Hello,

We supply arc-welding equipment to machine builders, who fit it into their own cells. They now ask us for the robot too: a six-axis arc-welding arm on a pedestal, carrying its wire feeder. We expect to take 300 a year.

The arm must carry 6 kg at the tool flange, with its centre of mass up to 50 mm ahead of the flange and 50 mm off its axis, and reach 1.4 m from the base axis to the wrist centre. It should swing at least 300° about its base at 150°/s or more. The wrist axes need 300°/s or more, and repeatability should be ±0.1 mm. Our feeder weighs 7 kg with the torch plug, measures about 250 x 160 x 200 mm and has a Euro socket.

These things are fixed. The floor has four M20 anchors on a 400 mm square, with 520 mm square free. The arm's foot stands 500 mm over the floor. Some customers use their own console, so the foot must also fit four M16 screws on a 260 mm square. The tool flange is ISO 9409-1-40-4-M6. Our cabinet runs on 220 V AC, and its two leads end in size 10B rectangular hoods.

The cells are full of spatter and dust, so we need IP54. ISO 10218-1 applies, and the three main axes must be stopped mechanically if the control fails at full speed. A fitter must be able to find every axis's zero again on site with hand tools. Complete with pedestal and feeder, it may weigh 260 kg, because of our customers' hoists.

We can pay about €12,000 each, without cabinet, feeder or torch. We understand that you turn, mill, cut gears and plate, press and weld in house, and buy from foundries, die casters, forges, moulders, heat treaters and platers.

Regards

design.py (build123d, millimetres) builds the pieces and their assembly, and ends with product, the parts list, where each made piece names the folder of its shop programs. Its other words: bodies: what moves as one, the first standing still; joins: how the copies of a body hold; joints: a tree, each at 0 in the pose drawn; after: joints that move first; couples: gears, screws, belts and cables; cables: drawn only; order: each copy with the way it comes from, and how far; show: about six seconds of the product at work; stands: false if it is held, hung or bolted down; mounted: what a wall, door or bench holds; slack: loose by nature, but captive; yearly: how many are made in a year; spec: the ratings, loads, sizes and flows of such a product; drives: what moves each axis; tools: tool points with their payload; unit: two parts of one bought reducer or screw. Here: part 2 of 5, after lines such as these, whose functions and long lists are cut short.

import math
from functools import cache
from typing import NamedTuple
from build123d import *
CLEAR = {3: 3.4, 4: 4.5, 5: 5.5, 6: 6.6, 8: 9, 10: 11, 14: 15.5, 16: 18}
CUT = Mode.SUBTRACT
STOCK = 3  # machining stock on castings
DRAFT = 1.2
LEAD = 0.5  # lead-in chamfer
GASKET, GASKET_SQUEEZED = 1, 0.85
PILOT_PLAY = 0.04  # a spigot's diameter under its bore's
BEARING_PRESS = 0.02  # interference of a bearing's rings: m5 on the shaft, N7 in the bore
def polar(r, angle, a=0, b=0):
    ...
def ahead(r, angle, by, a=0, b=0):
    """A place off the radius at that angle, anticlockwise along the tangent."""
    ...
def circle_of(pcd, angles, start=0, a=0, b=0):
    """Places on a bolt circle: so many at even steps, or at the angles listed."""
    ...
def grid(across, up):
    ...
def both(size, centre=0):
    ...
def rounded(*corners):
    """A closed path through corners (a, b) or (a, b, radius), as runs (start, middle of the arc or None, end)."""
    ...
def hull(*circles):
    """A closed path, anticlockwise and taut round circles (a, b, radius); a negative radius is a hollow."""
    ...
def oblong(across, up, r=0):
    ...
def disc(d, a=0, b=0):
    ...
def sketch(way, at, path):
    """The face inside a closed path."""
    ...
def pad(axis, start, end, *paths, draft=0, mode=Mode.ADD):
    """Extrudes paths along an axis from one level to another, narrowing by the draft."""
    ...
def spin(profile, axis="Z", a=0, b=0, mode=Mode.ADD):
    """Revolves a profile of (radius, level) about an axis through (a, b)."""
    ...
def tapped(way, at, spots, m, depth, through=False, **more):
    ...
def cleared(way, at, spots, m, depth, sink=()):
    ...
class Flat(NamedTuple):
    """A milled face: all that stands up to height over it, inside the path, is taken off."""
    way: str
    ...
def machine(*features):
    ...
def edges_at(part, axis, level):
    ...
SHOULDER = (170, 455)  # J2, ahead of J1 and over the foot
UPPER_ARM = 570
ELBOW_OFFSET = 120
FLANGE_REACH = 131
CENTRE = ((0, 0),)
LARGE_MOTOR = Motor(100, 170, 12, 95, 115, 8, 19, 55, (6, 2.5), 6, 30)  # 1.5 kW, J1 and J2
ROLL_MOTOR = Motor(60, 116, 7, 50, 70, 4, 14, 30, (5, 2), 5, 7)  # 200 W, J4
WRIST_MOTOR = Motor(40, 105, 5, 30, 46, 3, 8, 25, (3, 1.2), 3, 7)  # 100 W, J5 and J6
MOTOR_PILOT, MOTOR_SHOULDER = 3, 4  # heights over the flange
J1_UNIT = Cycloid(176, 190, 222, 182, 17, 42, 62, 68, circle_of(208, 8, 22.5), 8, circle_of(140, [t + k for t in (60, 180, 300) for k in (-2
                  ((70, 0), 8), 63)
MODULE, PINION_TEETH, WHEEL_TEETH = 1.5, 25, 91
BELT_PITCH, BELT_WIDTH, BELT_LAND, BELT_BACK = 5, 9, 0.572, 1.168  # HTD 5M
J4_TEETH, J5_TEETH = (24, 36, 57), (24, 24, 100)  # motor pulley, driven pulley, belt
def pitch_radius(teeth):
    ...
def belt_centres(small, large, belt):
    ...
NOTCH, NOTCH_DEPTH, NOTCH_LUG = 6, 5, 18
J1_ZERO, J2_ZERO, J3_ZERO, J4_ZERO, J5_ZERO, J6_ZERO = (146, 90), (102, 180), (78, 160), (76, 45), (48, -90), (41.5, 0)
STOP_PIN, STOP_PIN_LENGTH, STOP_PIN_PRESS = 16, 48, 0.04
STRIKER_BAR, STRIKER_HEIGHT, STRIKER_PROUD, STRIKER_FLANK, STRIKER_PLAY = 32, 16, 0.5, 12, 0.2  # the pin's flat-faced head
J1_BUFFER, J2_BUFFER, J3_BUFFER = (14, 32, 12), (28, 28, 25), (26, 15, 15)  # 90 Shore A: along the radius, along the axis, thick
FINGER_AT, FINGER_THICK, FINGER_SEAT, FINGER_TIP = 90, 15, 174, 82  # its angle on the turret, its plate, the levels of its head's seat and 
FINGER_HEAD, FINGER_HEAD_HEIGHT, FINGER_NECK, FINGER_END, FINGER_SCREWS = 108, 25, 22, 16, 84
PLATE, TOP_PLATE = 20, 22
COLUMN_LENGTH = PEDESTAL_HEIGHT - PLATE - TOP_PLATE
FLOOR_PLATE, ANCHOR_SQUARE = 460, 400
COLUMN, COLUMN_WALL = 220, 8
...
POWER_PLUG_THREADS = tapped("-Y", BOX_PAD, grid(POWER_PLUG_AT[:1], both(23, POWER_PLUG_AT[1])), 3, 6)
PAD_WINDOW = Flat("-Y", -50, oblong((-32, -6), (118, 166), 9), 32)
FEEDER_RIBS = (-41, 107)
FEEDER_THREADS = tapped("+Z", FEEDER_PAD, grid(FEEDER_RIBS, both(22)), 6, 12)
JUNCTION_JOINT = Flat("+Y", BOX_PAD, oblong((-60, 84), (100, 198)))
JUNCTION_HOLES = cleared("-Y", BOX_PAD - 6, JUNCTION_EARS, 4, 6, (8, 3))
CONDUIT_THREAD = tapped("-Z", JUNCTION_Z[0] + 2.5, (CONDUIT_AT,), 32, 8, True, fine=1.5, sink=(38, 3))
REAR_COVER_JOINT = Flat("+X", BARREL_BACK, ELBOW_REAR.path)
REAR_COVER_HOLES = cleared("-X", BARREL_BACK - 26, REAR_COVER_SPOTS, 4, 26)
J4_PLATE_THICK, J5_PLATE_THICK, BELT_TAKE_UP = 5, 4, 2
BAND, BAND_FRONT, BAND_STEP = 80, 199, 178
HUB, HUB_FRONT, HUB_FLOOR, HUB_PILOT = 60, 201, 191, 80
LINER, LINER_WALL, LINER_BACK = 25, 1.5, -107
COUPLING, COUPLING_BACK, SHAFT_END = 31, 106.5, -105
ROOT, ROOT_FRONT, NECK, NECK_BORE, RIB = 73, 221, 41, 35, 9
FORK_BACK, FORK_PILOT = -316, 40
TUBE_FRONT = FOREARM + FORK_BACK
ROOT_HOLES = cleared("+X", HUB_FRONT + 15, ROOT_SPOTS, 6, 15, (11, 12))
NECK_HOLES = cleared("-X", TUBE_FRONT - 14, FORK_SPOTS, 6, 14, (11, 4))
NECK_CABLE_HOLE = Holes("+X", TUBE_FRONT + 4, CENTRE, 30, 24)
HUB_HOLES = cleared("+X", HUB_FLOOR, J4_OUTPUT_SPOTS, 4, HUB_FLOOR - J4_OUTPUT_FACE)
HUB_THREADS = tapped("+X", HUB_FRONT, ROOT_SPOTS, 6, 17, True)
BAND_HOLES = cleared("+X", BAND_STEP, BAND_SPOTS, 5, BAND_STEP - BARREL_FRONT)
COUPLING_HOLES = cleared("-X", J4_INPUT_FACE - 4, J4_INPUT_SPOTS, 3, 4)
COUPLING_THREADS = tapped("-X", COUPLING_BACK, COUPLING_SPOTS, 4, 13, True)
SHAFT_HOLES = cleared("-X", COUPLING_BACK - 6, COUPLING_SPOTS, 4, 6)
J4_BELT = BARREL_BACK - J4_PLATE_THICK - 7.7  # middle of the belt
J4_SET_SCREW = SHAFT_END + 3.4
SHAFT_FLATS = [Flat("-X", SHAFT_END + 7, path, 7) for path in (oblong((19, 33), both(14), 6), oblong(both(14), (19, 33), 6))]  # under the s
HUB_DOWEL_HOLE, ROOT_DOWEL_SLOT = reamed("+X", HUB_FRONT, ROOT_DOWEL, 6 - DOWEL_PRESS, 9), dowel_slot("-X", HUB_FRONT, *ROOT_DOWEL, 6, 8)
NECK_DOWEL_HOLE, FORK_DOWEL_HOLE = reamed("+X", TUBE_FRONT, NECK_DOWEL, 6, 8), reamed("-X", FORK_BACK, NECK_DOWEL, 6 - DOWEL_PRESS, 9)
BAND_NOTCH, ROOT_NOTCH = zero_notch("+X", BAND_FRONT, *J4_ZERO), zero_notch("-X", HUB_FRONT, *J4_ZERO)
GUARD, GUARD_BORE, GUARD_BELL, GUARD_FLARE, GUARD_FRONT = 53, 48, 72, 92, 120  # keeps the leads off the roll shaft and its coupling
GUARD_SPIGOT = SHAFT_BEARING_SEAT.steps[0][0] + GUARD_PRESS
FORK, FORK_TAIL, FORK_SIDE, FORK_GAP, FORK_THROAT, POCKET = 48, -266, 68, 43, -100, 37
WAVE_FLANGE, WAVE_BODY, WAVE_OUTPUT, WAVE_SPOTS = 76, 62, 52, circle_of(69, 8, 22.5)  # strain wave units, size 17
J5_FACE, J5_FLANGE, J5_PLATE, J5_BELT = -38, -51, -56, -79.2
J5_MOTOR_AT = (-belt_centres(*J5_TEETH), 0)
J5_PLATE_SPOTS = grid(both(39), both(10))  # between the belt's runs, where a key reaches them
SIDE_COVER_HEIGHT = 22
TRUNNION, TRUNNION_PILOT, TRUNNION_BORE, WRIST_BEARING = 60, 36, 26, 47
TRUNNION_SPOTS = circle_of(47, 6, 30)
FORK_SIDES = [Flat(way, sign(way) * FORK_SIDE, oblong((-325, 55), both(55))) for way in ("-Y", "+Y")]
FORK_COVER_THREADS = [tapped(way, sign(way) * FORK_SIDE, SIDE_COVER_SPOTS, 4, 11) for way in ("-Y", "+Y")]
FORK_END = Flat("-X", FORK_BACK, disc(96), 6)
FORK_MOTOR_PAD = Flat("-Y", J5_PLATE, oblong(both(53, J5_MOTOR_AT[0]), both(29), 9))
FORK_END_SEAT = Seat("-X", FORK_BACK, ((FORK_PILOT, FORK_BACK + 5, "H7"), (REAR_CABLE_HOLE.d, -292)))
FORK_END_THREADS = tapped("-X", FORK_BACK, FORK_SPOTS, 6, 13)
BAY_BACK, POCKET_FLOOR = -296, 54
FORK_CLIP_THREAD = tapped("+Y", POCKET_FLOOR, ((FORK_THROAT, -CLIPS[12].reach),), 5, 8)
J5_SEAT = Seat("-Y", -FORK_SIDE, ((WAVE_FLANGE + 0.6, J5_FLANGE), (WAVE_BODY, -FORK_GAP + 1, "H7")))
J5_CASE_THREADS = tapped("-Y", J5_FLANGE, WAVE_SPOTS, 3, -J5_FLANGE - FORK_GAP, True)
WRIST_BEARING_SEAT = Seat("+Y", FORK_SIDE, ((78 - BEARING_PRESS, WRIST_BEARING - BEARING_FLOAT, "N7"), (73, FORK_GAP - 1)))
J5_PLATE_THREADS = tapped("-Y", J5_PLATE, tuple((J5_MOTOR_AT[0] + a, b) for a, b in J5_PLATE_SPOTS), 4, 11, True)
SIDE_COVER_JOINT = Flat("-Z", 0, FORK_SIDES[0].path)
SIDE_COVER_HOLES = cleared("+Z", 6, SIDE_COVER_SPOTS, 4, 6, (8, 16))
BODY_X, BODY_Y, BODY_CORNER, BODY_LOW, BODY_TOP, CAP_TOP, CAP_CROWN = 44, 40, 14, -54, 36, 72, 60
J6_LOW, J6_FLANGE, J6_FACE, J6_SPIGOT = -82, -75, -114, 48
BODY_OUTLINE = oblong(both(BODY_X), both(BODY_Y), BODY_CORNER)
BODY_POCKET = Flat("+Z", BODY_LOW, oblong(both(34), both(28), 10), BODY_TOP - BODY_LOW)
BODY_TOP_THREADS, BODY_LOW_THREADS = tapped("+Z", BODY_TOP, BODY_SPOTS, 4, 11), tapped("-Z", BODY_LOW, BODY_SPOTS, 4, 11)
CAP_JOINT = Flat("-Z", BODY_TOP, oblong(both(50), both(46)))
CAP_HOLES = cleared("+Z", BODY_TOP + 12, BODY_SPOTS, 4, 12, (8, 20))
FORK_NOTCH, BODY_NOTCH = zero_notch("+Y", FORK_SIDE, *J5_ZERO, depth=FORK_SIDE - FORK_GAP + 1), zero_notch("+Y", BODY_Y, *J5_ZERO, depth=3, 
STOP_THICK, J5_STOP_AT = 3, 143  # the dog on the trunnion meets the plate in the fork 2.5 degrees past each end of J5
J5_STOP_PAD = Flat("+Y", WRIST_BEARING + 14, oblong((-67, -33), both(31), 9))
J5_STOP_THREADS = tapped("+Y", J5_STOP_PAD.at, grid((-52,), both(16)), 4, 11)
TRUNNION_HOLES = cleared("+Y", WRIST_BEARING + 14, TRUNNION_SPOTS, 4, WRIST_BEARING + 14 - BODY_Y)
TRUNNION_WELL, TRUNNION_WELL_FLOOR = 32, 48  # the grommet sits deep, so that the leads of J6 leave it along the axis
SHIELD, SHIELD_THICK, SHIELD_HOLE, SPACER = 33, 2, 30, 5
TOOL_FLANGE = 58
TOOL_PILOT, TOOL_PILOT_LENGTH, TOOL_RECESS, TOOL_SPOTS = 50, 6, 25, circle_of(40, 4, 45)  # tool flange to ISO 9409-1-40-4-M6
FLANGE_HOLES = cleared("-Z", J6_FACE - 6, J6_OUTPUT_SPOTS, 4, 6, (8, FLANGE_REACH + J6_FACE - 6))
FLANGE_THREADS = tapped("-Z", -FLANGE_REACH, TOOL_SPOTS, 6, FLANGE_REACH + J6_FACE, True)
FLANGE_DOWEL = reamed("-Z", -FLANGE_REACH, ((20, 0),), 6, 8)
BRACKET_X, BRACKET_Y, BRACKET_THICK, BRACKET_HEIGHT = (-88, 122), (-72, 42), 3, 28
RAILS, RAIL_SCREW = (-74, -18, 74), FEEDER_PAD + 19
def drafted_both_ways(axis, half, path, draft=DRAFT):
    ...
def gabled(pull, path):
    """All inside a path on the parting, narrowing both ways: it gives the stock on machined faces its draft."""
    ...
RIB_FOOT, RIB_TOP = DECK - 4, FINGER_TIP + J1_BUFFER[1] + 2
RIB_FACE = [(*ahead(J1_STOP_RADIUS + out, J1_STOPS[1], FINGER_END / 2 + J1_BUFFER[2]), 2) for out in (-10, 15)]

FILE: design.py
@cache
def base_form():
    with BuildPart() as form:
        pad("Z", -STOCK, FOOT_THICK, oblong(both(FOOT / 2), both(FOOT / 2), FOOT_CORNER), draft=DRAFT)
        fillet(edges_at(form, "Z", FOOT_THICK), 3)
        pad("Z", -STOCK, BOX_TOP, oblong((BOX_BACK - 6, -110), both(BOX_HALF), 8), draft=1)  # connector box
        pad("X", BOX_STEP, -100, oblong(both(80), (BOX_LID + STOCK, 180)), mode=CUT)  # the step that lets the turret's disc pass
        pad("Z", -STOCK, DRUM_TOP + STOCK, disc(2 * DRUM), draft=1)
        pad("Z", BOX_TOP, BOX_LID + STOCK, oblong((-219, -160), both(58), 9), draft=2, mode=CUT)  # tray of the battery lid
        spin([(0, DECK + 10), (94.5, DECK + 10), (96, DECK - 2), (DRUM_INSIDE - 6, DECK - 2), (DRUM_INSIDE - 2, DECK + 2), (DRUM_INSIDE, DRUM_TOP + 4),
              (0, DRUM_TOP + 4)], mode=CUT)
        pad("Z", DECK + 10, DECK + STOCK, disc(J1_UNIT.output - 8), draft=10, mode=CUT)
        rib = sketch("+Z", RIB_FOOT, rounded(*RIB_FACE, *((x, -y, r) for x, y, r in RIB_FACE[::-1])))
        extrude(rib.rotate(Axis.Z, FINGER_AT), RIB_TOP - RIB_FOOT, taper=DRAFT)  # stop rib of J1
    return form.part


@cache
def base_room():
    with BuildPart() as room:
        spin([(0, -30), (BOTTOM_WINDOW / 2, -30), (BOTTOM_WINDOW / 2, 22), (DRUM_INSIDE, 28, 4), (DRUM_INSIDE, DECK_UNDER + 4, 6), (88, DECK_UNDER + 4),
              (80, DECK_UNDER - STOCK), (0, DECK_UNDER - STOCK)])
        pad("Z", 10, BOX_LID - 14, oblong((BOX_BACK + 15, -156), both(61), 8))
        pad("X", -170, -110, oblong(both(40), (24, DECK_UNDER), 10))  # cable way under the deck
        pad("X", -200, BOX_BACK - 30, PANEL_WINDOW)
        pad("Z", 100, BOX_TOP + 25, LID_WINDOW)
        pad("Z", 0, BASE_CLIP_THREAD.at, oblong((-179, -150), (-28, 10), 5), mode=CUT)  # boss of the cable clip
        pad("Y", 70, DRUM, oblong(both(10, OUTLET_AT[0]), (DECK_UNDER - 1.5, DECK), 3), mode=CUT)  # rib round the grease outlet
    return room.part


def make_base():
    with BuildPart() as base:
        add(base_form())
        add(base_room(), mode=CUT)
        machine(FIXTURE_HOLES, BASE_UNDERSIDE, BOTTOM_SEAT, DECK_SPOT_FACE, TUBE_SEAT, DECK_HOLES, TUBE_THREADS, BOTTOM_THREADS)
        machine(BASE_RIM, BASE_TRAY, DECK_PAD, DECK_SEAT, DECK_DOWEL, FOOT_HOLES, LID_THREADS)
        machine(BASE_BACK, PANEL_THREADS, BASE_EARTH, BASE_BOARD_THREADS, BASE_CLIP_THREAD)
        machine(BASE_DOWEL_HOLE, BASE_DOWEL_SLOT, BASE_NOTCH, OUTLET_BORE, J1_OUTLET, DECK_GREASE_WAY, WEEP_HOLE)
    return base.part


def neck_sections(shrink, far):
    """The turret's neck leaves the round disc and leans forward into the shoulder ring."""
    near, r = NECK_FACE + 12 + shrink, 12
    low = hull((50 + shrink, near, r), (88 - shrink, near, r), (50, 0, 94 - shrink), (129.5 - shrink, far, r), (50 + shrink, far, r), (35 + shrink, 0, 0))
    high = hull((88 + shrink, near, r), (248 - shrink, near, r), (-234, 0, 500 - shrink), (253.5 - shrink, far, r), (88 + shrink, far, r), (73 + shrink, 0, 0))
    return sketch("+Z", TURRET_DISC_TOP - 8, low), sketch("+Z", SHOULDER[1] - 42, high)


@cache
def turret_form():
    x, z = SHOULDER
    with BuildPart() as form:
        spin([(0, SEAM - 6), (TURRET_DISC, SEAM - 6), (TURRET_DISC, TURRET_DISC_TOP - 4, 3), (104, TURRET_DISC_TOP + 2), (94, 199, 4), (46, 203),
              (42, TURRET_TOP - 0.5), (0, TURRET_TOP + 1)])
        pad("Z", TURRET_DISC_TOP - 10, TURRET_TOP + 6, hull((-124, -38, 13), (-46, -38, 13), (-43, 0, 13), (-46, 38, 13), (-124, 38, 13), (-127, 0, 13)))  # pad of the J1 motor
        add(gabled("Y", oblong(both(200), (SEAM - 4.5, TURRET_TOP + STOCK))), mode=Mode.INTERSECT)
        pad("Z", J1_FLANGE - 6, SEAM, disc(2 * SKIRT))
        add(gabled("Y", oblong(both(200), (J1_FLANGE - 4, 300))), mode=Mode.INTERSECT)
        loft(neck_sections(0, RING_BACK - 14), ruled=True)
        spin([(0, RING_FACE - STOCK), (RING - 2.5, RING_FACE - STOCK), (RING, 0), (RING - 1, RING_BACK, 4), (0, RING_BACK)], "Y", x, z)
        for end in (RING_FACE + 2, 12):  # stops of J2
            pad("Y", 0, end, BACK_STOP, draft=1)
        pad("Y", FORWARD_STOP_BACK, RING_FACE + 2, FORWARD_STOP, draft=1)
        spin([(0, J2_MOTOR + STOCK), (94, J2_MOTOR + STOCK, 2), (96, RING_BACK - 2), (98, RING_BACK), (0, RING_BACK)], "Y", x, z, mode=CUT)  # cup round the J2 motor
        pad("Y", CABLE_BOX_BACK, CABLE_BOX_FACE - STOCK, rounded(*CABLE_BOX), draft=1)
        pad("Y", CABLE_BOX_BACK - 1, CABLE_BOX_BACK - 14, rounded((-8, 280), (90, 280), (90, 430), (66, 430), (56, 380, 40), (20, 350, 40), (-8, 339)), draft=1)  # web up to the ring
        pad("Y", -4, NECK_PAD_FACE, oblong((124, 166), (218, 274), 4), draft=1)  # pad on the neck
    return form.part


@cache
def turret_rooms():
    """Gear room of J1, neck, gear room of J2, cable box"""
    x, z = SHOULDER
    with BuildPart() as gears:
        spin([(0, 90), (87, 90), (87, 182, 6), (54, 188, 3), (49, J1_BEARING - STOCK), (0, J1_BEARING - STOCK)])
        pad("Z", WHEEL_LOW - 6, TURRET_TOP + 30, disc(38, *J1_MOTOR_AT))
        pad("Z", 160, TURRET_TOP + 30, disc(50))
    with BuildPart() as neck:
        loft(neck_sections(9, RING_BACK + 12), ruled=True)
        pad("Y", -120, 80, disc(2 * RING - 2, x, z), oblong((0, 300), (160, 204)), mode=CUT)
    with BuildPart() as shoulder:
        spin([(0, -140), (91, -140), (91, -76), (76, -76), (76, -47), (96, -43, 4), (96, -20, 5), (0, -20)], "Y", x, z)
    with BuildPart() as box:
        pad("Y", CABLE_BOX_FACE - 25, NECK_FACE - 2, rounded(*CABLE_BOX_ROOM))
        pad("Y", NECK_FACE - 4, CABLE_BOX_BACK - 9, rounded((-90, 200, 5), (28, 200, 5), (28, 284, 5), (-12, 326, 5), (-68, 316, 5), (-96, 280, 5)))
        pad("Z", 280, 310, oblong((76, 122), (CABLE_BOX_FACE - 25, -110), 6))  # way out for the conduit
        pad("Z", 310, 350, oblong((-52, -22), (-144, -100), 3))  # window in the top
        pad("Y", -95, -70, disc(44, 0, 262))  # way in from the cable tube
    return gears.part, neck.part, shoulder.part, box.part


def make_turret():
    with BuildPart() as turret:
        add(turret_form())
        for room in turret_rooms():
            add(room, mode=CUT)
        spin([(SKIRT + 1, SEAM), (SKIRT + 1, SEAM - 6), (TURRET_DISC + 3, SEAM - 6), (TURRET_DISC + 3, SEAM)], mode=CUT)  # the face over the drum
        machine(RIM_HOLES, *WALL_HOLES)
        machine(TURRET_SKIRT, J1_SEAT, J1_BEARING_FACE, J1_BEARING_SEAT, J1_CASE_THREADS, *TURRET_NOTCHES)
        machine(TURRET_PAD, J1_MOTOR_SEAT, PINION_WELL, J1_MOTOR_THREADS, J1_PORTS, RING_EYE_THREAD, DISC_EYE_THREAD)
        machine(FINGER_FLAT, FINGER_WINDOW, FINGER_THREADS)
        machine(TURRET_RING, J2_SEAT, J2_CASE_THREADS, TURRET_BOX, TURRET_COVER_THREADS, TURRET_EARTH, BOX_CLIP_THREAD, NECK_PAD_THREADS)
        machine(TURRET_CUP, J2_MOTOR_SEAT, J2_MOTOR_THREADS, J2_PORTS, NECK_CLIP_THREAD)
    return turret.part


def mirrored(half):
    return (*half, *((-c[0], *c[1:]) for c in half[::-1]))


def long_edges(arm):
    return [e for e in arm.edges() if abs((e @ 0.5).X) > 40 and abs((e @ 0).Z - (e @ 1).Z) > 1]


def arm_lug(zero, reach, across, z=0):
    """The lug for a zero notch, drawn out of the arm's back and rounded about its joint."""
    with BuildPart(mode=Mode.PRIVATE) as lug:
        pad("X", 25 - reach, -reach - 1, oblong(across, both(NOTCH_LUG / 2 + 1, z + polar(*zero)[1]), 2), draft=2)
        pad("Y", *across, disc(2 * reach, 0, z), mode=Mode.INTERSECT)
    return lug.part


@cache
def upper_arm_form():
    with BuildPart() as side:
        drafted_both_ways("X", FOOT_LUG + 2, rounded(*ARM_SIDE), 1)
    with BuildPart() as form:
        pad("Y", ARM_OUTER - 9, -60, rounded(*mirrored(((ARM_HALF, 0), (ARM_HALF, ARM_COVER[1], 300), (ARM_HALF_TOP, 450, 300),
                                               (ARM_HALF_TOP, UPPER_ARM + ARM_HEAD, ARM_HEAD)))))
        add(side.part, mode=Mode.INTERSECT)
        fillet([e for e in long_edges(form) if (e @ 0.5).Y > -125 and 100 < (e @ 0.5).Z < 480], ARM_INNER_EDGE)
        fillet([e for e in long_edges(form) if (e @ 0.5).Y < -135 and (e @ 0.5).Z < 520], ARM_OUTER_EDGE)
        with BuildPart(mode=Mode.PRIVATE) as foot:
            spin([(0, -174), (ARM_FOOT - 14, -174), (ARM_FOOT - 2, -160), (ARM_FOOT, ARM_INNER + STOCK + 2), (0, ARM_INNER + STOCK + 2)], "Y")
            add(arm_lug(J2_ZERO, FOOT_LUG, (ARM_INNER - 12, ARM_INNER + 2 * STOCK)))
            add(side.part, mode=Mode.INTERSECT)
        add(foot.part)
        spin([(0, -100), (ARM_HEAD - 4, -100), (ARM_HEAD + 7, -86), (ARM_COLLAR, -80, 2), (ARM_COLLAR, COLLAR_FACE + 6), (0, COLLAR_FACE + 6)], "Y", 0,
             UPPER_ARM)
        with BuildPart(mode=Mode.PRIVATE) as lug:
            pad("Y", -94, COLLAR_FACE + 6, J3_STOP_LUG)
            pad("Z", 400, UPPER_ARM, rounded((40, -100), (100, -100), (100, -86), (40, -90)), mode=CUT)  # draft
        add(lug.part)
        add(arm_lug(J3_ZERO, COLLAR_LUG, (COLLAR_FACE - 10, COLLAR_FACE + 2 * STOCK), UPPER_ARM))
        pad("X", 2 - ARM_HALF, -ARM_HALF - ARM_BOSS_HEIGHT, ARM_BOSS, draft=12)
        add(gabled("X", oblong((-250, COLLAR_FACE + STOCK + 0.5), (-150, 700))), mode=Mode.INTERSECT)
        for x in J2_LUG_X:
            pad("X", 0, x, rounded(*J2_STOP_LUG), draft=1)
    return form.part


@cache
def upper_arm_room():
    with BuildPart() as room:  # the conduit's channel
        pad("Y", -230, -90, rounded(*mirrored(CHANNEL_HALF)))
        pad("X", -60, 60, rounded(*CHANNEL_SIDE), mode=Mode.INTERSECT)
        with BuildPart(mode=CUT):  # the closing wall
            pad("Y", -240, ARM_OUTER + ARM_WALL, oblong(both(ARM_HALF), ARM_WALL_Z))
            pad("Y", -240, ARM_OUTER + ARM_WALL, ARM_WINDOW, *ARM_WALL_ARCHES, mode=CUT)
    return room.part


def make_upper_arm():
    with BuildPart() as arm:
        add(upper_arm_form())
        add(upper_arm_room(), mode=CUT)
        machine(CLIP_HOLES, ARM_COVER_FACE, HEAD_RECESS, J2_OUTPUT_HOLES, J3_OUTPUT_HOLES, ARM_COVER_THREADS, ARM_EARTH, ARM_CLIP_THREAD, J2_OUTLET, J3_OUTLET)
        machine(ARM_FOOT_FACE, ARM_COLLAR_FACE, J2_OUTPUT_SEAT, J3_OUTPUT_SEAT, J2_DOWEL, J3_DOWEL, J3_BUFFER_SEAT, *ARM_NOTCHES)
    return arm.part


def bulge_section(x, reach, grow):
    return sketch("+X", x, hull((20, ELBOW_OFFSET, 70 + grow - (1 - reach) * 36),
                                (21 + reach * (BULGE_AT - 21), ELBOW_OFFSET, BULGE + grow - (1 - reach) * 32.5)))


def flare_section(x, low, near, near_top):
    """The flare from the cheek up to the barrel's front."""
    r = 20
    return sketch("+X", x, hull((near + r, low + r + 2, r), (0, low + r, r), (0, 100, r), (near_top + r, 98, r)))


@cache
def elbow_form():
    cheek = hull((-69, 70, 10), (0, 0, 80), (67, -38, 15), (74, 70, 10))
    with BuildPart() as form:
        spin([(0, BARREL_BACK), (BARREL, BARREL_BACK), (BARREL, BARREL_FRONT + 6), (0, BARREL_FRONT + 6)], "X", *J4_AXIS)
        loft([bulge_section(BARREL_BACK, 1, 0), bulge_section(44, 1, 0), bulge_section(104, 0, 0)], ruled=True)
        pad("X", BARREL_BACK - 6, BARREL_BACK + 12, egg(1.5))  # rim for the rear cover
        add(gabled("Y", oblong((BARREL_BACK - 4.5, BARREL_FRONT + 3.5), (0, 250))), mode=Mode.INTERSECT)
        pad("Y", 0, CHEEK_FACE - STOCK, cheek, draft=1)
        pad("Y", 0, J3_MOTOR + STOCK, cheek, draft=1)
        loft([flare_section(*row) for row in FLARE])
        pad("Y", -40, BOX_PAD - STOCK, rounded((-56, 104, 10), (80, 104, 10), (80, 140, 6), (68, 146, 6), (68, 178, 6), (-44, 178, 6), (-44, 146, 6),
                                               (-56, 140, 6)), draft=DRAFT)
        pad("Y", -20, BOX_PAD - STOCK, *(hull((x, z - 14, 9.5), (x, z, 9.5)) for x, z in JUNCTION_EARS[:2]), draft=DRAFT)
        pad("Y", 60, GLAND_THREAD.at + STOCK, disc(32, *GLAND_AT), draft=2)
        for x in FEEDER_RIBS:
            drafted_both_ways("Y", 35, oblong(both(13, x), (170, FEEDER_PAD + STOCK), 5), 2)
    return form.part

@cache
def elbow_rooms():
    """The barrel and the gear room of J3"""
    y, z = J4_MOTOR_AT
    with BuildPart() as barrel:
        spin([(0, BARREL_BACK + REAR_WALL), (BARREL - BARREL_WALL, BARREL_BACK + REAR_WALL, 6), (BARREL - BARREL_WALL, 124, 6), (41, 124), (41, BARREL_FRONT + 35),
              (0, BARREL_FRONT + 35)], "X", *J4_AXIS)
        loft([bulge_section(BARREL_BACK + 15.5, 1, -BARREL_WALL), bulge_section(41, 1, -BARREL_WALL), bulge_section(99, 0, -BARREL_WALL)], ruled=True)
        pad("Y", -90, J3_MOTOR + 2, disc(162), mode=CUT)
        pad("X", -90, 112, rounded((-90, 40), (-46, 40), (-50, 90, 6), (-69, 102, 6), (-69, 200), (-90, 200)), mode=CUT)
        pad("Y", -90, -24, *(hull((*p, 16), (0.7 * p[0], 0.7 * p[1], 16)) for p in J3_STOP_HOLES.spots), mode=CUT)  # bosses of the stop pins
        pad("X", -50, BARREL_BACK - 35, oblong(both(34, y), (z - 34, z + 40), 6))  # window of the J4 motor
    with BuildPart() as gears:
        spin([(0, -95), (69, -95), (69, -38), (58, -38), (58, -1, 3), (0, -1)], "Y")
    return barrel.part, gears.part


def make_elbow_housing():
    with BuildPart() as housing:
        add(elbow_form())
        for room in elbow_rooms():
            add(room, mode=CUT)
        machine(ELBOW_CHEEK, J3_SEAT, J3_CASE_THREADS, J3_STOP_HOLES, ELBOW_NOTCH)
        machine(ELBOW_PAD, PAD_WINDOW, JUNCTION_THREADS, ELBOW_BOARD_THREADS, POWER_PLUG_THREADS)
        machine(ELBOW_MOTOR_FACE, J3_MOTOR_SEAT, J3_MOTOR_THREADS, J3_PORTS, GLAND_THREAD)
        machine(ELBOW_FRONT, J4_SEAT, J4_CASE_THREADS, BAND_THREADS)
        machine(VENT_HOLES, TIE_HOLES, TIE_MOUTHS, ELBOW_REAR, SHAFT_BEARING_SEAT, REAR_CABLE_HOLE, J4_PLATE_THREADS, REAR_COVER_THREADS)
        machine(ELBOW_TOP, FEEDER_THREADS)
    return housing.part


def rear_cover_notches():
    """An open notch for each screw, running out through the wall."""
    centres = [J4_AXIS] * 3 + [(BULGE_AT, ELBOW_OFFSET)] * 2
    return [Flat("-X", REAR_COVER_HOLES.at, hull((*p, 5.5), (p[0] + (p[0] - c[0]) / 6, p[1] + (p[1] - c[1]) / 6, 5.5)), 30)
            for p, c in zip(REAR_COVER_SPOTS, centres)]


@cache
def rear_cover_form():
    with BuildPart() as hollow:
        pad("X", BARREL_BACK + STOCK, REAR_COVER_BACK + 4.5, egg(-3), draft=2)
        fillet(edges_at(hollow, "X", REAR_COVER_BACK + 4.5), 17)
        pad("X", REAR_COVER_BACK, BARREL_BACK + STOCK, *(disc(22, *p) for p in REAR_COVER_SPOTS), draft=2, mode=CUT)  # bosses
    with BuildPart() as form:
        pad("X", BARREL_BACK + STOCK, REAR_COVER_BACK, egg(1.5), draft=2)
        fillet(edges_at(form, "X", REAR_COVER_BACK), 21)
    return form.part, hollow.part


def make_rear_cover():
    with BuildPart() as cover:
        add(rear_cover_form()[0])
        add(rear_cover_form()[1], mode=CUT)
        machine(REAR_COVER_JOINT, *rear_cover_notches(), REAR_COVER_HOLES)
    return cover.part


@cache
def junction_box_form():
    wall = JUNCTION_WALL
    with BuildPart() as hollow:
        pad("Y", BOX_PAD + STOCK, JUNCTION_FACE + wall, oblong((JUNCTION_X[0] + wall, JUNCTION_X[1] - wall), (JUNCTION_Z[0] + wall, JUNCTION_Z[1] - wall), 5),
            draft=DRAFT)
        fillet(edges_at(hollow, "Y", JUNCTION_FACE + wall), 3)
        pad("Y", CONDUIT_AT[1] + 26, JUNCTION_FACE, oblong(both(22, CONDUIT_AT[0]), (100, JUNCTION_Z[0] + 9), 3), mode=CUT)  # boss of the conduit's thread
    with BuildPart() as form:
        pad("Y", BOX_PAD + STOCK, JUNCTION_FACE, oblong(JUNCTION_X, JUNCTION_Z, 8), draft=DRAFT)
        fillet(edges_at(form, "Y", JUNCTION_FACE), 3)
        for (x, z), (dx, dz) in zip(JUNCTION_EARS, ((0, -5), (0, -5), (5, 0), (-5, 0))):
            pad("Y", BOX_PAD + STOCK, BOX_PAD - 7, hull((x, z, 7), (x + 2 * dx, z + 2 * dz, 9)), draft=2)
    return form.part, hollow.part


def make_junction_box():
    with BuildPart() as box:
        add(junction_box_form()[0])
        add(junction_box_form()[1], mode=CUT)
        machine(JUNCTION_JOINT, JUNCTION_HOLES, CONDUIT_THREAD)
    return box.part


@cache
def forearm_tube_form():
    rib = ((ROOT_FRONT - 3, ROOT - 2), (TUBE_FRONT + 4, NECK + 4))
    with BuildPart() as form:
        spin([(0, HUB_FRONT - 9), (ROOT, HUB_FRONT - 9), (ROOT, ROOT_FRONT + 1, 4), (0, ROOT_FRONT + 1)], "X")
        add(gabled("Y", oblong((HUB_FRONT - 20, ROOT_FRONT), both(100))), mode=Mode.INTERSECT)
        spin([(0, HUB_FRONT), (NECK + 6, HUB_FRONT), (NECK + 6, ROOT_FRONT - 2), (NECK, ROOT_FRONT + 4), (NECK, TUBE_FRONT + 9), (0, TUBE_FRONT + 9)], "X")
        with BuildPart(mode=Mode.PRIVATE) as lug:  # takes the zero notch out to the band's rim
            y, z = polar(*J4_ZERO)
            pad("Y", y - 24, y + NOTCH_LUG / 2, oblong(both(12, HUB_FRONT), both(NOTCH_LUG / 2 + 1, z), 2), draft=2)
            pad("X", HUB_FRONT - 12, ROOT_FRONT, disc(2 * BAND), mode=Mode.INTERSECT)
        add(lug.part)
        drafted_both_ways("Y", RIB, rounded(*rib[::-1], *((x, -r) for x, r in rib)), 5)
        for way in (1, -1):  # the side ribs reach out to the covers
            loft([sketch("+X", x, rounded((way * 20, -RIB - 1), (way * y, -RIB + 0.5, 3), (way * y, RIB - 0.5, 3), (way * 20, RIB + 1)))
                  for x, y in ((ROOT_FRONT - 3, ROOT - 3), (TUBE_FRONT + 9, FORK_SIDE - 4))], ruled=True)
        add(gabled("Y", oblong((HUB_FRONT - 7.5, TUBE_FRONT + 7), both(100))), mode=Mode.INTERSECT)
    return form.part


@cache
def forearm_tube_room():
    with BuildPart() as room:
        spin([(0, HUB_FRONT - 50), (NECK_BORE, HUB_FRONT - 50), (NECK_BORE, TUBE_FRONT - 16, 1.5), (12, TUBE_FRONT - 16), (12, TUBE_FRONT + 35),
              (0, TUBE_FRONT + 35)], "X")
    return room.part


def make_forearm_tube():
    root, tip = (HUB_PILOT - PILOT_PLAY) / 2, (FORK_PILOT - PILOT_PLAY) / 2
    with BuildPart() as tube:
        add(forearm_tube_form())
        add(forearm_tube_room(), mode=CUT)
        spin([(0, HUB_FRONT - 4), (root, HUB_FRONT - 4, LEAD), (root, HUB_FRONT), (BAND + 2, HUB_FRONT), (BAND + 2, HUB_FRONT - 10), (0, HUB_FRONT - 10)], "X",
             mode=CUT)  # spigot in the hub
        spin([(0, TUBE_FRONT + 4), (tip, TUBE_FRONT + 4, LEAD), (tip, TUBE_FRONT), (ROOT, TUBE_FRONT), (ROOT, TUBE_FRONT + 10), (0, TUBE_FRONT + 10)], "X",
             mode=CUT)  # spigot in the fork
        machine(ROOT_HOLES, ROOT_DOWEL_SLOT, ROOT_NOTCH, NECK_HOLES, NECK_DOWEL_HOLE, NECK_CABLE_HOLE)
    return tube.part


def stadium(r, front=0):
    return hull((FORK_TAIL, 0, r), (front, 0, r))


@cache
def fork_form():
    with BuildPart() as form:
        drafted_both_ways("Y", FORK_SIDE + STOCK, stadium(FORK + 1.2), 1)
        spin([(0, FORK_BACK - 6), (NECK, FORK_BACK - 6), (NECK, FORK_TAIL), (0, FORK_TAIL)], "X")
        add(gabled("Y", oblong((FORK_BACK - STOCK, 100), both(100))), mode=Mode.INTERSECT)
        for way in (1, -1):  # pockets for the belt and the cables
            pad("Y", way * (FORK_SIDE + STOCK), way * POCKET_FLOOR, stadium(POCKET, -3), draft=3, mode=CUT)
        pad("Y", -53, J5_PLATE - STOCK, oblong(both(50, J5_MOTOR_AT[0]), both(26), 6), draft=5)  # pad of the motor plate
        pad("Y", 53, J5_STOP_PAD.at + STOCK, oblong((-63, -36), both(27), 6), draft=5)  # pad of the stop plate
    return form.part


@cache
def fork_rooms():
    x = J5_MOTOR_AT[0]
    with BuildPart() as bay:
        pad("Y", -47.5, 47.5, rounded((BAY_BACK, -24, 5), (-279, -42.5, 17), (FORK_THROAT - 7, -42.5, 8), (FORK_THROAT - 7, 42.5, 8), (-279, 42.5, 17),
                                      (BAY_BACK, 24, 5)))
        pad("Y", -40, -100, oblong((x - 31, x + 25), both(23), 5))
        pad("Y", 40, 100, oblong((-272, -130), both(29), 12))
    with BuildPart() as gap:
        pad("Z", -70, 70, oblong((FORK_THROAT, 80), both(FORK_GAP), 10))
        pad("Y", -80, 80, disc(54))
    return bay.part, gap.part


def make_fork():
    with BuildPart() as fork:
        add(fork_form())
        for room in fork_rooms():
            add(room, mode=CUT)
        machine(FORK_SIDES[0], FORK_MOTOR_PAD, J5_SEAT, J5_CASE_THREADS, J5_PLATE_THREADS, FORK_COVER_THREADS[0])
        machine(FORK_SIDES[1], J5_STOP_PAD, J5_STOP_THREADS, WRIST_BEARING_SEAT, FORK_COVER_THREADS[1], FORK_CLIP_THREAD, FORK_NOTCH)
        machine(FORK_END, FORK_END_SEAT, FORK_END_THREADS, FORK_DOWEL_HOLE)
    return fork.part


@cache
def side_cover_form():
    land, top = 4, SIDE_COVER_HEIGHT
    with BuildPart() as hollow:
        pad("Z", -STOCK, top - 3.5, stadium(POCKET + 1), draft=20)
        fillet(edges_at(hollow, "Z", top - 3.5), 3)
    with BuildPart() as form:
        pad("Z", -STOCK, land, stadium(FORK + 0.1), draft=2)
        extrude(form.faces().sort_by(Axis.Z)[-1], top - land, taper=39)
        fillet(edges_at(form, "Z", top), 4)
    return form.part, hollow.part


def make_side_cover():
    with BuildPart() as cover:
        add(side_cover_form()[0])
        add(side_cover_form()[1], mode=CUT)
        machine(SIDE_COVER_JOINT, SIDE_COVER_HOLES)
    return cover.part


@cache
def wrist_cap_form():
    with BuildPart() as hollow:
        pad("Z", BODY_TOP - STOCK, CAP_TOP, rounded(*mirrored(((20, -35, 4), (24, -24, 4), (39, -19, 4), (39, 19, 4), (24, 24, 4), (20, 35, 4)))), draft=2)
        pad("Y", -50, 50, disc(2 * CAP_CROWN - 9, 0, CAP_TOP - CAP_CROWN), mode=Mode.INTERSECT)
    with BuildPart() as form:
        pad("Z", BODY_TOP - STOCK, CAP_TOP + 2, BODY_OUTLINE, draft=DRAFT)
        pad("Y", -50, 50, disc(2 * CAP_CROWN, 0, CAP_TOP - CAP_CROWN), mode=Mode.INTERSECT)
        fillet(form.faces().sort_by(Axis.Z)[-1].edges(), 4)
    return form.part, hollow.part


def make_wrist_cap():
    with BuildPart() as cap:
        add(wrist_cap_form()[0])
        add(wrist_cap_form()[1], mode=CUT)
        machine(CAP_JOINT, CAP_HOLES)
    return cap.part


# ---------------------------------------------------------------- plates, cut by laser: the outline, then what is cut out of it
def holes_of(threads):
    return [disc(CLEAR[threads.d], *p) for p in threads.spots]


def slot(a, b):
    return hull((a - BELT_TAKE_UP, b, CLEAR[4] / 2), (a + BELT_TAKE_UP, b, CLEAR[4] / 2))


END_WASHER, END_WASHER_THICK = 25, 4
PANEL, LID = oblong(both(65), (11, 125), 6), oblong((-219, -155), both(58.5), 7)
ARM_COVER_HALF = ((38, ARM_COVER[0] - 3, 1), (55, ARM_COVER[0] - 3, 3), (55, ARM_COVER[1] + 3, 3), (23, ARM_COVER[1] + 3, 1), (23, ARM_COVER[1] - 21, 23))


def ear(a, b, angle):
    """Four corners of a gasket's ear round a screw at (a, b), which points along the angle."""
    return [(*polar(side, angle + 90, *polar(out, angle, a, b)), r) for out, side, r in ((-7, -7, 0.8), (7, -7, 6.9), (7, 7, 6.9), (-7, 7, 0.8))]


BOX_GASKET = rounded((JUNCTION_X[0], JUNCTION_Z[0], 8), (JUNCTION_X[1], JUNCTION_Z[0], 8), *ear(*JUNCTION_EARS[3], 0), (JUNCTION_X[1], JUNCTION_Z[1], 6),
                     *ear(*JUNCTION_EARS[1], 90), *ear(*JUNCTION_EARS[0], 90), (JUNCTION_X[0], JUNCTION_Z[1], 8), *ear(*JUNCTION_EARS[2], 180))
STOP_DOG = (((-6, 30.4), (0, -31), (6, 30.4)), ((6, 30.4), None, (6, 37)), ((6, 37), None, (-6, 37)), ((-6, 37), None, (-6, 30.4)))
STOP_PLATE = rounded(polar(33.2, J5_STOP_AT), polar(42, J5_STOP_AT), (-61, 25, 5), (-61, -25, 5), polar(42, -J5_STOP_AT), polar(33.2, -J5_STOP_AT),
                     (-41.6, 0, 32))
FINGER_HALF = ((FINGER_END / 2, FINGER_TIP, 1), (FINGER_END / 2, RIB_TOP, 10), (FINGER_NECK / 2, SEAM - 5, 10), (FINGER_NECK / 2, FINGER_SEAT, 8),
               (FINGER_HEAD / 2, FINGER_SEAT, 1), (FINGER_HEAD / 2, FINGER_SEAT + FINGER_HEAD_HEIGHT, 3))
FINGER_HOLES = cleared("+Y", FINGER_SEAT + FINGER_HEAD_HEIGHT, grid(both(FINGER_SCREWS / 2), (FINGER_THICK / 2,)), 8, FINGER_HEAD_HEIGHT)
PLATES = {
    "stop finger": (FINGER_THICK, rounded(*mirrored(FINGER_HALF)), []),
    "lead shield": (SHIELD_THICK, hull((0, 0, SHIELD), *((*p, 8) for p in J5_STOP_THREADS.spots[::-1])), [disc(SHIELD_HOLE), *holes_of(J5_STOP_THREADS)]),
    "stop dog": (STOP_THICK, STOP_DOG, [disc(TRUNNION_WELL), *(disc(CLEAR[4], *p) for p in TRUNNION_SPOTS)]),
    "stop plate": (STOP_THICK, STOP_PLATE, holes_of(J5_STOP_THREADS)),
    **{name: (thick, oblong(both(a / 2), both(b / 2), 1), []) for name, (a, b, thick) in (("j1 buffer", J1_BUFFER), ("j2 buffer", J2_BUFFER), ("j3 buffer", J3_BUFFER))},
    "floor": (PLATE, oblong(both(FLOOR_PLATE / 2), both(FLOOR_PLATE / 2), 15),
              [disc(60), *(disc(22, *p) for p in grid(both(ANCHOR_SQUARE / 2), both(ANCHOR_SQUARE / 2)))]),
    "top": (TOP_PLATE + STOCK, oblong(both(FOOT / 2), both(FOOT / 2), FOOT_CORNER), [disc(160)]),
    "bottom": (BOTTOM_THICK, disc(BOTTOM_PLATE), holes_of(BOTTOM_THREADS)),
    "bottom gasket": (GASKET, disc(BOTTOM_PLATE), [disc(BOTTOM_WINDOW), *holes_of(BOTTOM_THREADS)]),
    "panel gasket": (GASKET, PANEL, [PANEL_WINDOW, *holes_of(PANEL_THREADS)]),
    "panel": (PANEL_THICK, PANEL, [*holes_of(PANEL_THREADS), *(oblong(both(SOCKET_CUTOUT[0], y), both(SOCKET_CUTOUT[1], z), 3) for y, z in SOCKETS)]),
    "lid gasket": (GASKET, LID, [LID_WINDOW, *holes_of(LID_THREADS)]),
    "lid": (LID_THICK, LID, []),
    "turret": (COVER_THICK, rounded(*((x - math.copysign(1.3, x), z - math.copysign(1.3, z - 250), r) for x, z, r in CABLE_BOX)),
               [*holes_of(TURRET_COVER_THREADS), COVER_HOLE]),
    "arm": (COVER_THICK, rounded(*mirrored(((26, ARM_COVER[0] + 18, 30), *ARM_COVER_HALF))), holes_of(ARM_COVER_THREADS)),
    "j4": (J4_PLATE_THICK, hull(*((*p, 9) for p in (J4_PLATE_SPOTS[1], polar(32, -45), polar(32, 45), J4_PLATE_SPOTS[3], J4_PLATE_SPOTS[2], polar(32, 135),
                                                    polar(32, 225), J4_PLATE_SPOTS[0]))),
           [disc(ROLL_MOTOR.pilot + 0.2), *(slot(*p) for p in J4_PLATE_SPOTS)]),
    "j5": (J5_PLATE_THICK, oblong(both(48), both(23), 5), [disc(WRIST_MOTOR.pilot + 0.2), *(slot(*p) for p in J5_PLATE_SPOTS)]),
    "washer": (END_WASHER_THICK, disc(END_WASHER), [disc(CLEAR[6])]),
    "box gasket": (GASKET, BOX_GASKET, [oblong(*((a + JUNCTION_WALL, b - JUNCTION_WALL) for a, b in (JUNCTION_X, JUNCTION_Z)), 5),
                                        *holes_of(JUNCTION_THREADS)]),
    "rear gasket": (GASKET, egg(1.4), [hull((*J4_AXIS, 64), *((y, ELBOW_OFFSET + z, 11) for y, z in ((82, -47), (92, -23), (92, 23), (82, 47)))),
                                       *holes_of(REAR_COVER_THREADS)]),
    "cap gasket": (GASKET, BODY_OUTLINE, [BODY_POCKET.path, *holes_of(BODY_TOP_THREADS)]),
    "gasket": (GASKET, stadium(FORK), [stadium(POCKET + 0.8), *holes_of(FORK_COVER_THREADS[0])]),
    "base board": (BOARD_THICK, oblong(*(both(v / 2) for v in BASE_BOARD_SIZE)), [disc(3.2, *p) for p in board_spots(BASE_BOARD_SIZE)]),
    "elbow board": (BOARD_THICK, oblong(*(both(v / 2) for v in ELBOW_BOARD_SIZE)), [disc(3.2, *p) for p in board_spots(ELBOW_BOARD_SIZE)]),
}
J4_MOTOR_THREADS = tapped("+Z", J4_PLATE_THICK, circle_of(ROLL_MOTOR.pcd, 4, 45), 4, J4_PLATE_THICK, True)
J5_MOTOR_THREADS = tapped("+Z", J5_PLATE_THICK, circle_of(WRIST_MOTOR.pcd, 4, 45), 3, J5_PLATE_THICK, True)


def plate(name, *threads):
    thick, outline, windows = PLATES[name]
    with BuildPart() as part:
        pad("Z", 0, thick, outline)
        for window in windows:
            pad("Z", 0, thick, window, mode=CUT)
        machine(*threads)
    return part.part


def make_floor_plate():
    return plate("floor", FLOOR_PLATE_FIXTURE)


def make_top_plate():
    with BuildPart() as top:
        add(plate("top"))
        spin([(TOP_PLATE_ISLAND / 2, TOP_PLATE), (FOOT, TOP_PLATE), (FOOT, TOP_PLATE + STOCK), (TOP_PLATE_ISLAND / 2, TOP_PLATE + STOCK)], mode=CUT)  # the robot's seat
        machine(TOP_PLATE_FIXTURE, TOP_PLATE_THREADS, TOP_PLATE_DOWELS)
    return top.part


def make_bottom_plate():
    return plate("bottom")


def make_connector_plate():
    return plate("panel", SOCKET_THREADS)


def make_battery_lid():
    return plate("lid", LID_HOLES, LID_BATTERY_THREADS)


def make_turret_cover():
    return plate("turret")


def make_arm_cover():
    return plate("arm")


def make_j4_motor_plate():
    return plate("j4", J4_MOTOR_THREADS)


def make_j5_motor_plate():
    return plate("j5", J5_MOTOR_THREADS)


def make_end_washer():
    return plate("washer")


def make_stop_dog():
    return plate("stop dog")


def make_stop_plate():
    return plate("stop plate")


def make_stop_finger():
    return plate("stop finger", FINGER_HOLES)


def make_lead_shield():
    return plate("lead shield")


def make_j1_buffer():
    return plate("j1 buffer")


def make_j2_buffer():
    return plate("j2 buffer")


def make_j3_buffer():
    return plate("j3 buffer")


def make_box_gasket():
    return plate("box gasket")


def make_rear_gasket():
    return plate("rear gasket")


def make_cap_gasket():
    return plate("cap gasket")


def make_bottom_gasket():
    return plate("bottom gasket")


def make_panel_gasket():
    return plate("panel gasket")


def make_lid_gasket():
    return plate("lid gasket")


def make_side_gasket():
    return plate("gasket")


def make_battery_board():
    return plate("base board")


def make_encoder_board():
    return plate("elbow board")


def make_column():
    with BuildPart() as column:
        pad("Z", 0, COLUMN_LENGTH, disc(COLUMN))
        pad("Z", 0, COLUMN_LENGTH, disc(COLUMN - 2 * COLUMN_WALL), mode=CUT)
    return column.part


BRACKET_HOLES = cleared("+Z", FEEDER_PAD + BRACKET_THICK, FEEDER_THREADS.spots, 6, BRACKET_THICK)
RAIL_HOLES = [cleared(way, y, grid(RAILS, (RAIL_SCREW,)), 6, BRACKET_THICK) for way, y in zip(("-Y", "+Y"), BRACKET_Y)]


def make_feeder_bracket():
    (near, far), t, low, top = BRACKET_Y, BRACKET_THICK, FEEDER_PAD, FEEDER_PAD + BRACKET_HEIGHT
    with BuildPart() as bracket:
        pad("X", *BRACKET_X, rounded((near, top), (near, low, 2 * t), (far, low, 2 * t), (far, top), (far - t, top), (far - t, low + t, t),
                                     (near + t, low + t, t), (near + t, top)))
        machine(BRACKET_HOLES, *RAIL_HOLES)
    return bracket.part


# ---------------------------------------------------------------- turned pieces: (radius, level, chamfer)
def pilot(d):
    return (d - PILOT_PLAY) / 2


RING_CORD, RING_GROOVE, RING_DEPTH = 2.5, 3.15, 2  # O-rings on spigots
TUBE_RING = DECK_UNDER + 10
PINION_LOW, PINION_TOP = WHEEL_LOW - 1, TURRET_TOP - MOTOR_SHOULDER
WASHER_SEAT = PINION_LOW + 1.5
J4_PULLEY = pitch_radius(J4_TEETH[1]) - BELT_LAND
PULLEY_FACE = BELT_WIDTH + 2


def journal(d):
    return (d + BEARING_PRESS) / 2


def ring_bore(spigot):
    """Free bore of a spigot's O-ring: stretched by 1 to 2.5%, it hugs its groove."""
    return math.floor(0.99 * (spigot - 2 * RING_DEPTH))


def ring_groove(r, level):
    """A groove in a spigot, for a profile that rises there."""
    return [(r, level - RING_GROOVE / 2), (r - RING_DEPTH, level - RING_GROOVE / 2), (r - RING_DEPTH, level + RING_GROOVE / 2), (r, level + RING_GROOVE / 2)]


# Flange under the deck, O-ring in the deck, and the track of the J1 seal.
CABLE_TUBE = [(TUBE_BORE / 2, DECK_UNDER - 5, 1.5), (38, DECK_UNDER - 5, LEAD), (38, DECK_UNDER), (pilot(TUBE), DECK_UNDER),
              *ring_groove(pilot(TUBE), TUBE_RING), (pilot(TUBE), TUBE_TOP, 1.5), (TUBE_BORE / 2, TUBE_TOP, 1.5)]
# Seat of the end washer, the teeth, and the hub that bears on the motor shaft's shoulder.
PINION = [(LARGE_MOTOR.shaft / 2 + 0.01, WASHER_SEAT, LEAD), (END_WASHER / 2 + 0.7, WASHER_SEAT), (END_WASHER / 2 + 0.7, PINION_LOW, 0.3),
          (MODULE * (PINION_TEETH + 2) / 2, PINION_LOW, LEAD), (MODULE * (PINION_TEETH + 2) / 2, PINION_LOW + WHEEL_FACE + 2),
          (16, PINION_LOW + WHEEL_FACE + 2),
          (16, PINION_TOP, LEAD), (LARGE_MOTOR.shaft / 2 + 0.01, PINION_TOP, LEAD)]
# Bore on the J4 reducer's flange, and the seat of the lip seal.
BLACK_BAND = [(J4_FLANGE / 2 + 0.05, BARREL_FRONT, LEAD), (BAND, BARREL_FRONT, 0.8), (BAND, BAND_FRONT, 0.8), (70, BAND_FRONT, 1), (70, BAND_FRONT - 13),
              (68.5, BAND_FRONT - 13), (68.5, BAND_STEP), (J4_FLANGE / 2 + 0.05, BAND_STEP)]
# Pilot on the J4 reducer's output, track of the lip seal, and the bore for the forearm's spigot.
ROLL_HUB = [(LINER / 2 + 0.025, J4_OUTPUT_FACE, LEAD), (J4_OUTPUT / 2, J4_OUTPUT_FACE), (J4_OUTPUT / 2, J4_OUTPUT_FACE - 2, LEAD),
            (42, J4_OUTPUT_FACE - 2, LEAD), (42, HUB_FRONT - 17), (HUB, HUB_FRONT - 17, 1.5), (HUB, HUB_FRONT, LEAD),
            (HUB_PILOT / 2, HUB_FRONT, LEAD), (HUB_PILOT / 2, HUB_FLOOR), (LINER / 2 + 0.025, HUB_FLOOR, LEAD)]
# Between the J4 reducer's input and the roll shaft, with a pilot bore for each.
ROLL_COUPLING = [(15, COUPLING_HOLES.at), (22, COUPLING_HOLES.at), (22, COUPLING_BACK, LEAD), (COUPLING, COUPLING_BACK, LEAD),
                 (COUPLING, J4_INPUT_FACE + 3, LEAD), (J4_INPUT / 2, J4_INPUT_FACE + 3, LEAD), (J4_INPUT / 2, J4_INPUT_FACE), (15, J4_INPUT_FACE)]

# Seat of the pulley and the bearing at its rear end; flange and pilot at its front.
ROLL_SHAFT = [(15, SHAFT_END), (journal(40), SHAFT_END, LEAD), (journal(40), BARREL_BACK + 7), (21.5, BARREL_BACK + 7),
              (21.5, SHAFT_HOLES.at), (COUPLING, SHAFT_HOLES.at, LEAD), (COUPLING, COUPLING_BACK), (pilot(44), COUPLING_BACK),
              (pilot(44), COUPLING_BACK + 2, LEAD), (15, COUPLING_BACK + 2)]
# Spigot pressed into the front of the bearing's bore, the tube, and the bell over the coupling.
SHAFT_GUARD = [(GUARD_BORE / 2, BARREL_BACK + 8), (GUARD_SPIGOT / 2, BARREL_BACK + 8, LEAD), (GUARD_SPIGOT / 2, BARREL_BACK + REAR_WALL), (GUARD / 2, BARREL_BACK + REAR_WALL),
               (GUARD / 2, GUARD_FLARE - 6), (GUARD_BELL / 2, GUARD_FLARE - 2), (GUARD_BELL / 2, GUARD_FRONT, LEAD), (GUARD_BELL / 2 - 2, GUARD_FRONT, LEAD),
               (GUARD_BELL / 2 - 2, GUARD_FLARE), (GUARD_BORE / 2, GUARD_FLARE, LEAD)]
# Hub for the set screws, the toothed rim, and a collar that bears on the bearing's inner ring.
ROLL_PULLEY = [(20.03, SHAFT_END, LEAD), (25, SHAFT_END, LEAD), (25, J4_BELT - PULLEY_FACE / 2), (J4_PULLEY, J4_BELT - PULLEY_FACE / 2),
               (J4_PULLEY, J4_BELT + PULLEY_FACE / 2), (22, J4_BELT + PULLEY_FACE / 2), (22, BARREL_BACK), (20.03, BARREL_BACK, LEAD)]
# Pilot in the wrist body, seat of the bearing, and the head that carries the stop dog.
WRIST_TRUNNION = [(TRUNNION_BORE / 2, BODY_Y - 3, 1.5), (pilot(TRUNNION_PILOT), BODY_Y - 3, LEAD), (pilot(TRUNNION_PILOT), BODY_Y), (journal(TRUNNION), BODY_Y, LEAD),
                  (journal(TRUNNION), WRIST_BEARING + 10), (32.5, WRIST_BEARING + 10), (32.5, TRUNNION_HOLES.at, LEAD),
                  (TRUNNION_WELL / 2, TRUNNION_HOLES.at, 1), (TRUNNION_WELL / 2, TRUNNION_WELL_FLOOR), (TRUNNION_BORE / 2, TRUNNION_WELL_FLOOR, LEAD)]
# Recess (H7) and pilot (h8) for the tool, and the recess over the J6 reducer's output.
FLANGE = [(TOOL_RECESS / 2, -FLANGE_REACH, LEAD), (TOOL_PILOT / 2 - 0.015, -FLANGE_REACH, LEAD), (TOOL_PILOT / 2 - 0.015, TOOL_PILOT_LENGTH - FLANGE_REACH),
          (TOOL_FLANGE / 2, TOOL_PILOT_LENGTH - FLANGE_REACH, 0.8), (TOOL_FLANGE / 2, J6_FACE + 2, LEAD),
          (WAVE_OUTPUT / 2, J6_FACE + 2, LEAD), (WAVE_OUTPUT / 2, J6_FACE), (TOOL_RECESS / 2, J6_FACE)]
# Pressed home in its hole, and drawn by the thread in its end.
PIN_SHANK = STOP_PIN_LENGTH - STRIKER_HEIGHT
PIN = [(0, 0), ((STOP_PIN + STOP_PIN_PRESS) / 2, 0, 1), ((STOP_PIN + STOP_PIN_PRESS) / 2, PIN_SHANK), (STRIKER_BAR / 2, PIN_SHANK),
       (STRIKER_BAR / 2, STOP_PIN_LENGTH), (0, STOP_PIN_LENGTH)]
PULLER_THREAD = tapped("+Z", STOP_PIN_LENGTH, CENTRE, 8, 10)
TUBE_HOLES = cleared("-Z", DECK_UNDER - 5, TUBE_THREADS.spots, 4, 5)
PULLEY_THREADS = [tapped("+Y", 25, ((J4_SET_SCREW, 0),), 4, 6, True), tapped("+Z", 25, ((J4_SET_SCREW, 0),), 4, 6, True)]


def gear_outline(teeth, steps, backlash=0.08):
    """Involute teeth of 20 degrees, the first on +x."""
    pitch = MODULE * teeth / 2
    base, root, tip = pitch * math.cos(math.radians(20)), pitch - 1.25 * MODULE, pitch + MODULE
    involute = lambda r: math.tan(math.acos(min(base / r, 1))) - math.acos(min(base / r, 1))
    half = lambda r: math.degrees((math.pi * MODULE / 2 - backlash) / (2 * pitch) + involute(pitch) - involute(r))
    radii = [root + (tip + 0.01 - root) * k / steps for k in range(steps + 1)]
    return rounded(*(polar(r, k * 360 / teeth + side * half(r)) for k in range(teeth) for side in (-1, 1) for r in radii[::-side]))


def groove_path(teeth, angle):
    """The middle of the 3 mm cutter in one groove of a 5M pulley: in at one flank, out at the other."""
    tip = pitch_radius(teeth) - BELT_LAND
    return [polar(math.hypot(r, side), angle + math.degrees(math.atan2(side, r))) for r, side in ((tip + 2, -0.9), (tip - 0.66, 0), (tip + 2, 0.9))]


def pulley_grooves(teeth, first):
    return [hull(*((*p, 1.5) for p in groove_path(teeth, first + k * 360 / teeth)[::-1])) for k in range(teeth)]


def belt_phase(small, large, belt):
    """Angles of a groove of the motor's and of the driven pulley, with the motor's at the origin and the other on +x."""
    r1, r2, c = pitch_radius(small), pitch_radius(large), belt_centres(small, large, belt)
    a = math.asin((r1 - r2) / c)
    return math.degrees(math.pi / 2 - a + BELT_PITCH / 2 / r1), math.degrees(math.pi / 2 - a + (c * math.cos(a) - BELT_PITCH / 2) / r2)


def turned(profile, axis, *holes):
    with BuildPart() as part:
        spin(profile, axis)
        machine(*holes)
    return part.part


def make_cable_tube():
    return turned(CABLE_TUBE, "Z", TUBE_HOLES)


def striker_outline(grow=0):
    """The stop pin's head meets the buffer's whole width with its face toward +y. One flank lies along the cheek's step, which clocks it"""
    r, to_flank = 1, CHEEK_STEP - J3_STOP_HOLES.spots[0][1] - STRIKER_PLAY
    flank = [ahead(to_flank - r, 90 - J3_STOP_PINS[0], by) for by in both(STRIKER_FLANK / 2)]
    return hull(*mirrored([(*p, r + grow) for p in (*flank, (J3_BUFFER[0] / 2 - r, STOP_PIN / 2 + STRIKER_PROUD - r))]))


@cache
def make_stop_pin():
    with BuildPart() as pin:
        spin(PIN)
        pad("Z", 0, STOP_PIN_LENGTH, striker_outline(), mode=Mode.INTERSECT)
        machine(PULLER_THREAD)
    return pin.part


def make_j1_pinion():
    with BuildPart() as pinion:
        pad("Z", PINION_LOW, PINION_LOW + WHEEL_FACE + 2, gear_outline(PINION_TEETH, 6))
        pad("Z", PINION_LOW, PINION_TOP, disc(32))
        spin(PINION, mode=Mode.INTERSECT)
        pad("Z", PINION_LOW, PINION_TOP, oblong((0, LARGE_MOTOR.shaft / 2 + 2.8), both(3)), mode=CUT)  # keyway, DIN 6885
    return pinion.part


def make_black_band():
    return turned(BLACK_BAND, "X", BAND_HOLES, BAND_NOTCH)


def make_roll_hub():
    return turned(ROLL_HUB, "X", HUB_HOLES, HUB_THREADS, HUB_DOWEL_HOLE)


def make_roll_coupling():
    return turned(ROLL_COUPLING, "X", COUPLING_HOLES, COUPLING_THREADS)


def make_roll_shaft():
    return turned(ROLL_SHAFT, "X", SHAFT_HOLES, *SHAFT_FLATS)


def make_shaft_guard():
    return turned(SHAFT_GUARD, "X")


J4_FIRST_GROOVE = 180 + belt_phase(*J4_TEETH)[1]


def make_roll_pulley():
    with BuildPart() as pulley:
        spin(ROLL_PULLEY, "X")
        pad("X", J4_BELT - PULLEY_FACE / 2, J4_BELT + PULLEY_FACE / 2, *pulley_grooves(J4_TEETH[1], J4_FIRST_GROOVE), mode=CUT)
        machine(*PULLEY_THREADS)
    return pulley.part


def make_liner_tube():
    return turned([(LINER / 2 - LINER_WALL, LINER_BACK), (LINER / 2, LINER_BACK), (LINER / 2, HUB_FLOOR), (LINER / 2 - LINER_WALL, HUB_FLOOR)], "X")


def make_trunnion():
    return turned(WRIST_TRUNNION, "Y", TRUNNION_HOLES)


def make_tool_flange():
    return turned(FLANGE, "Z", FLANGE_HOLES, FLANGE_THREADS, FLANGE_DOWEL)
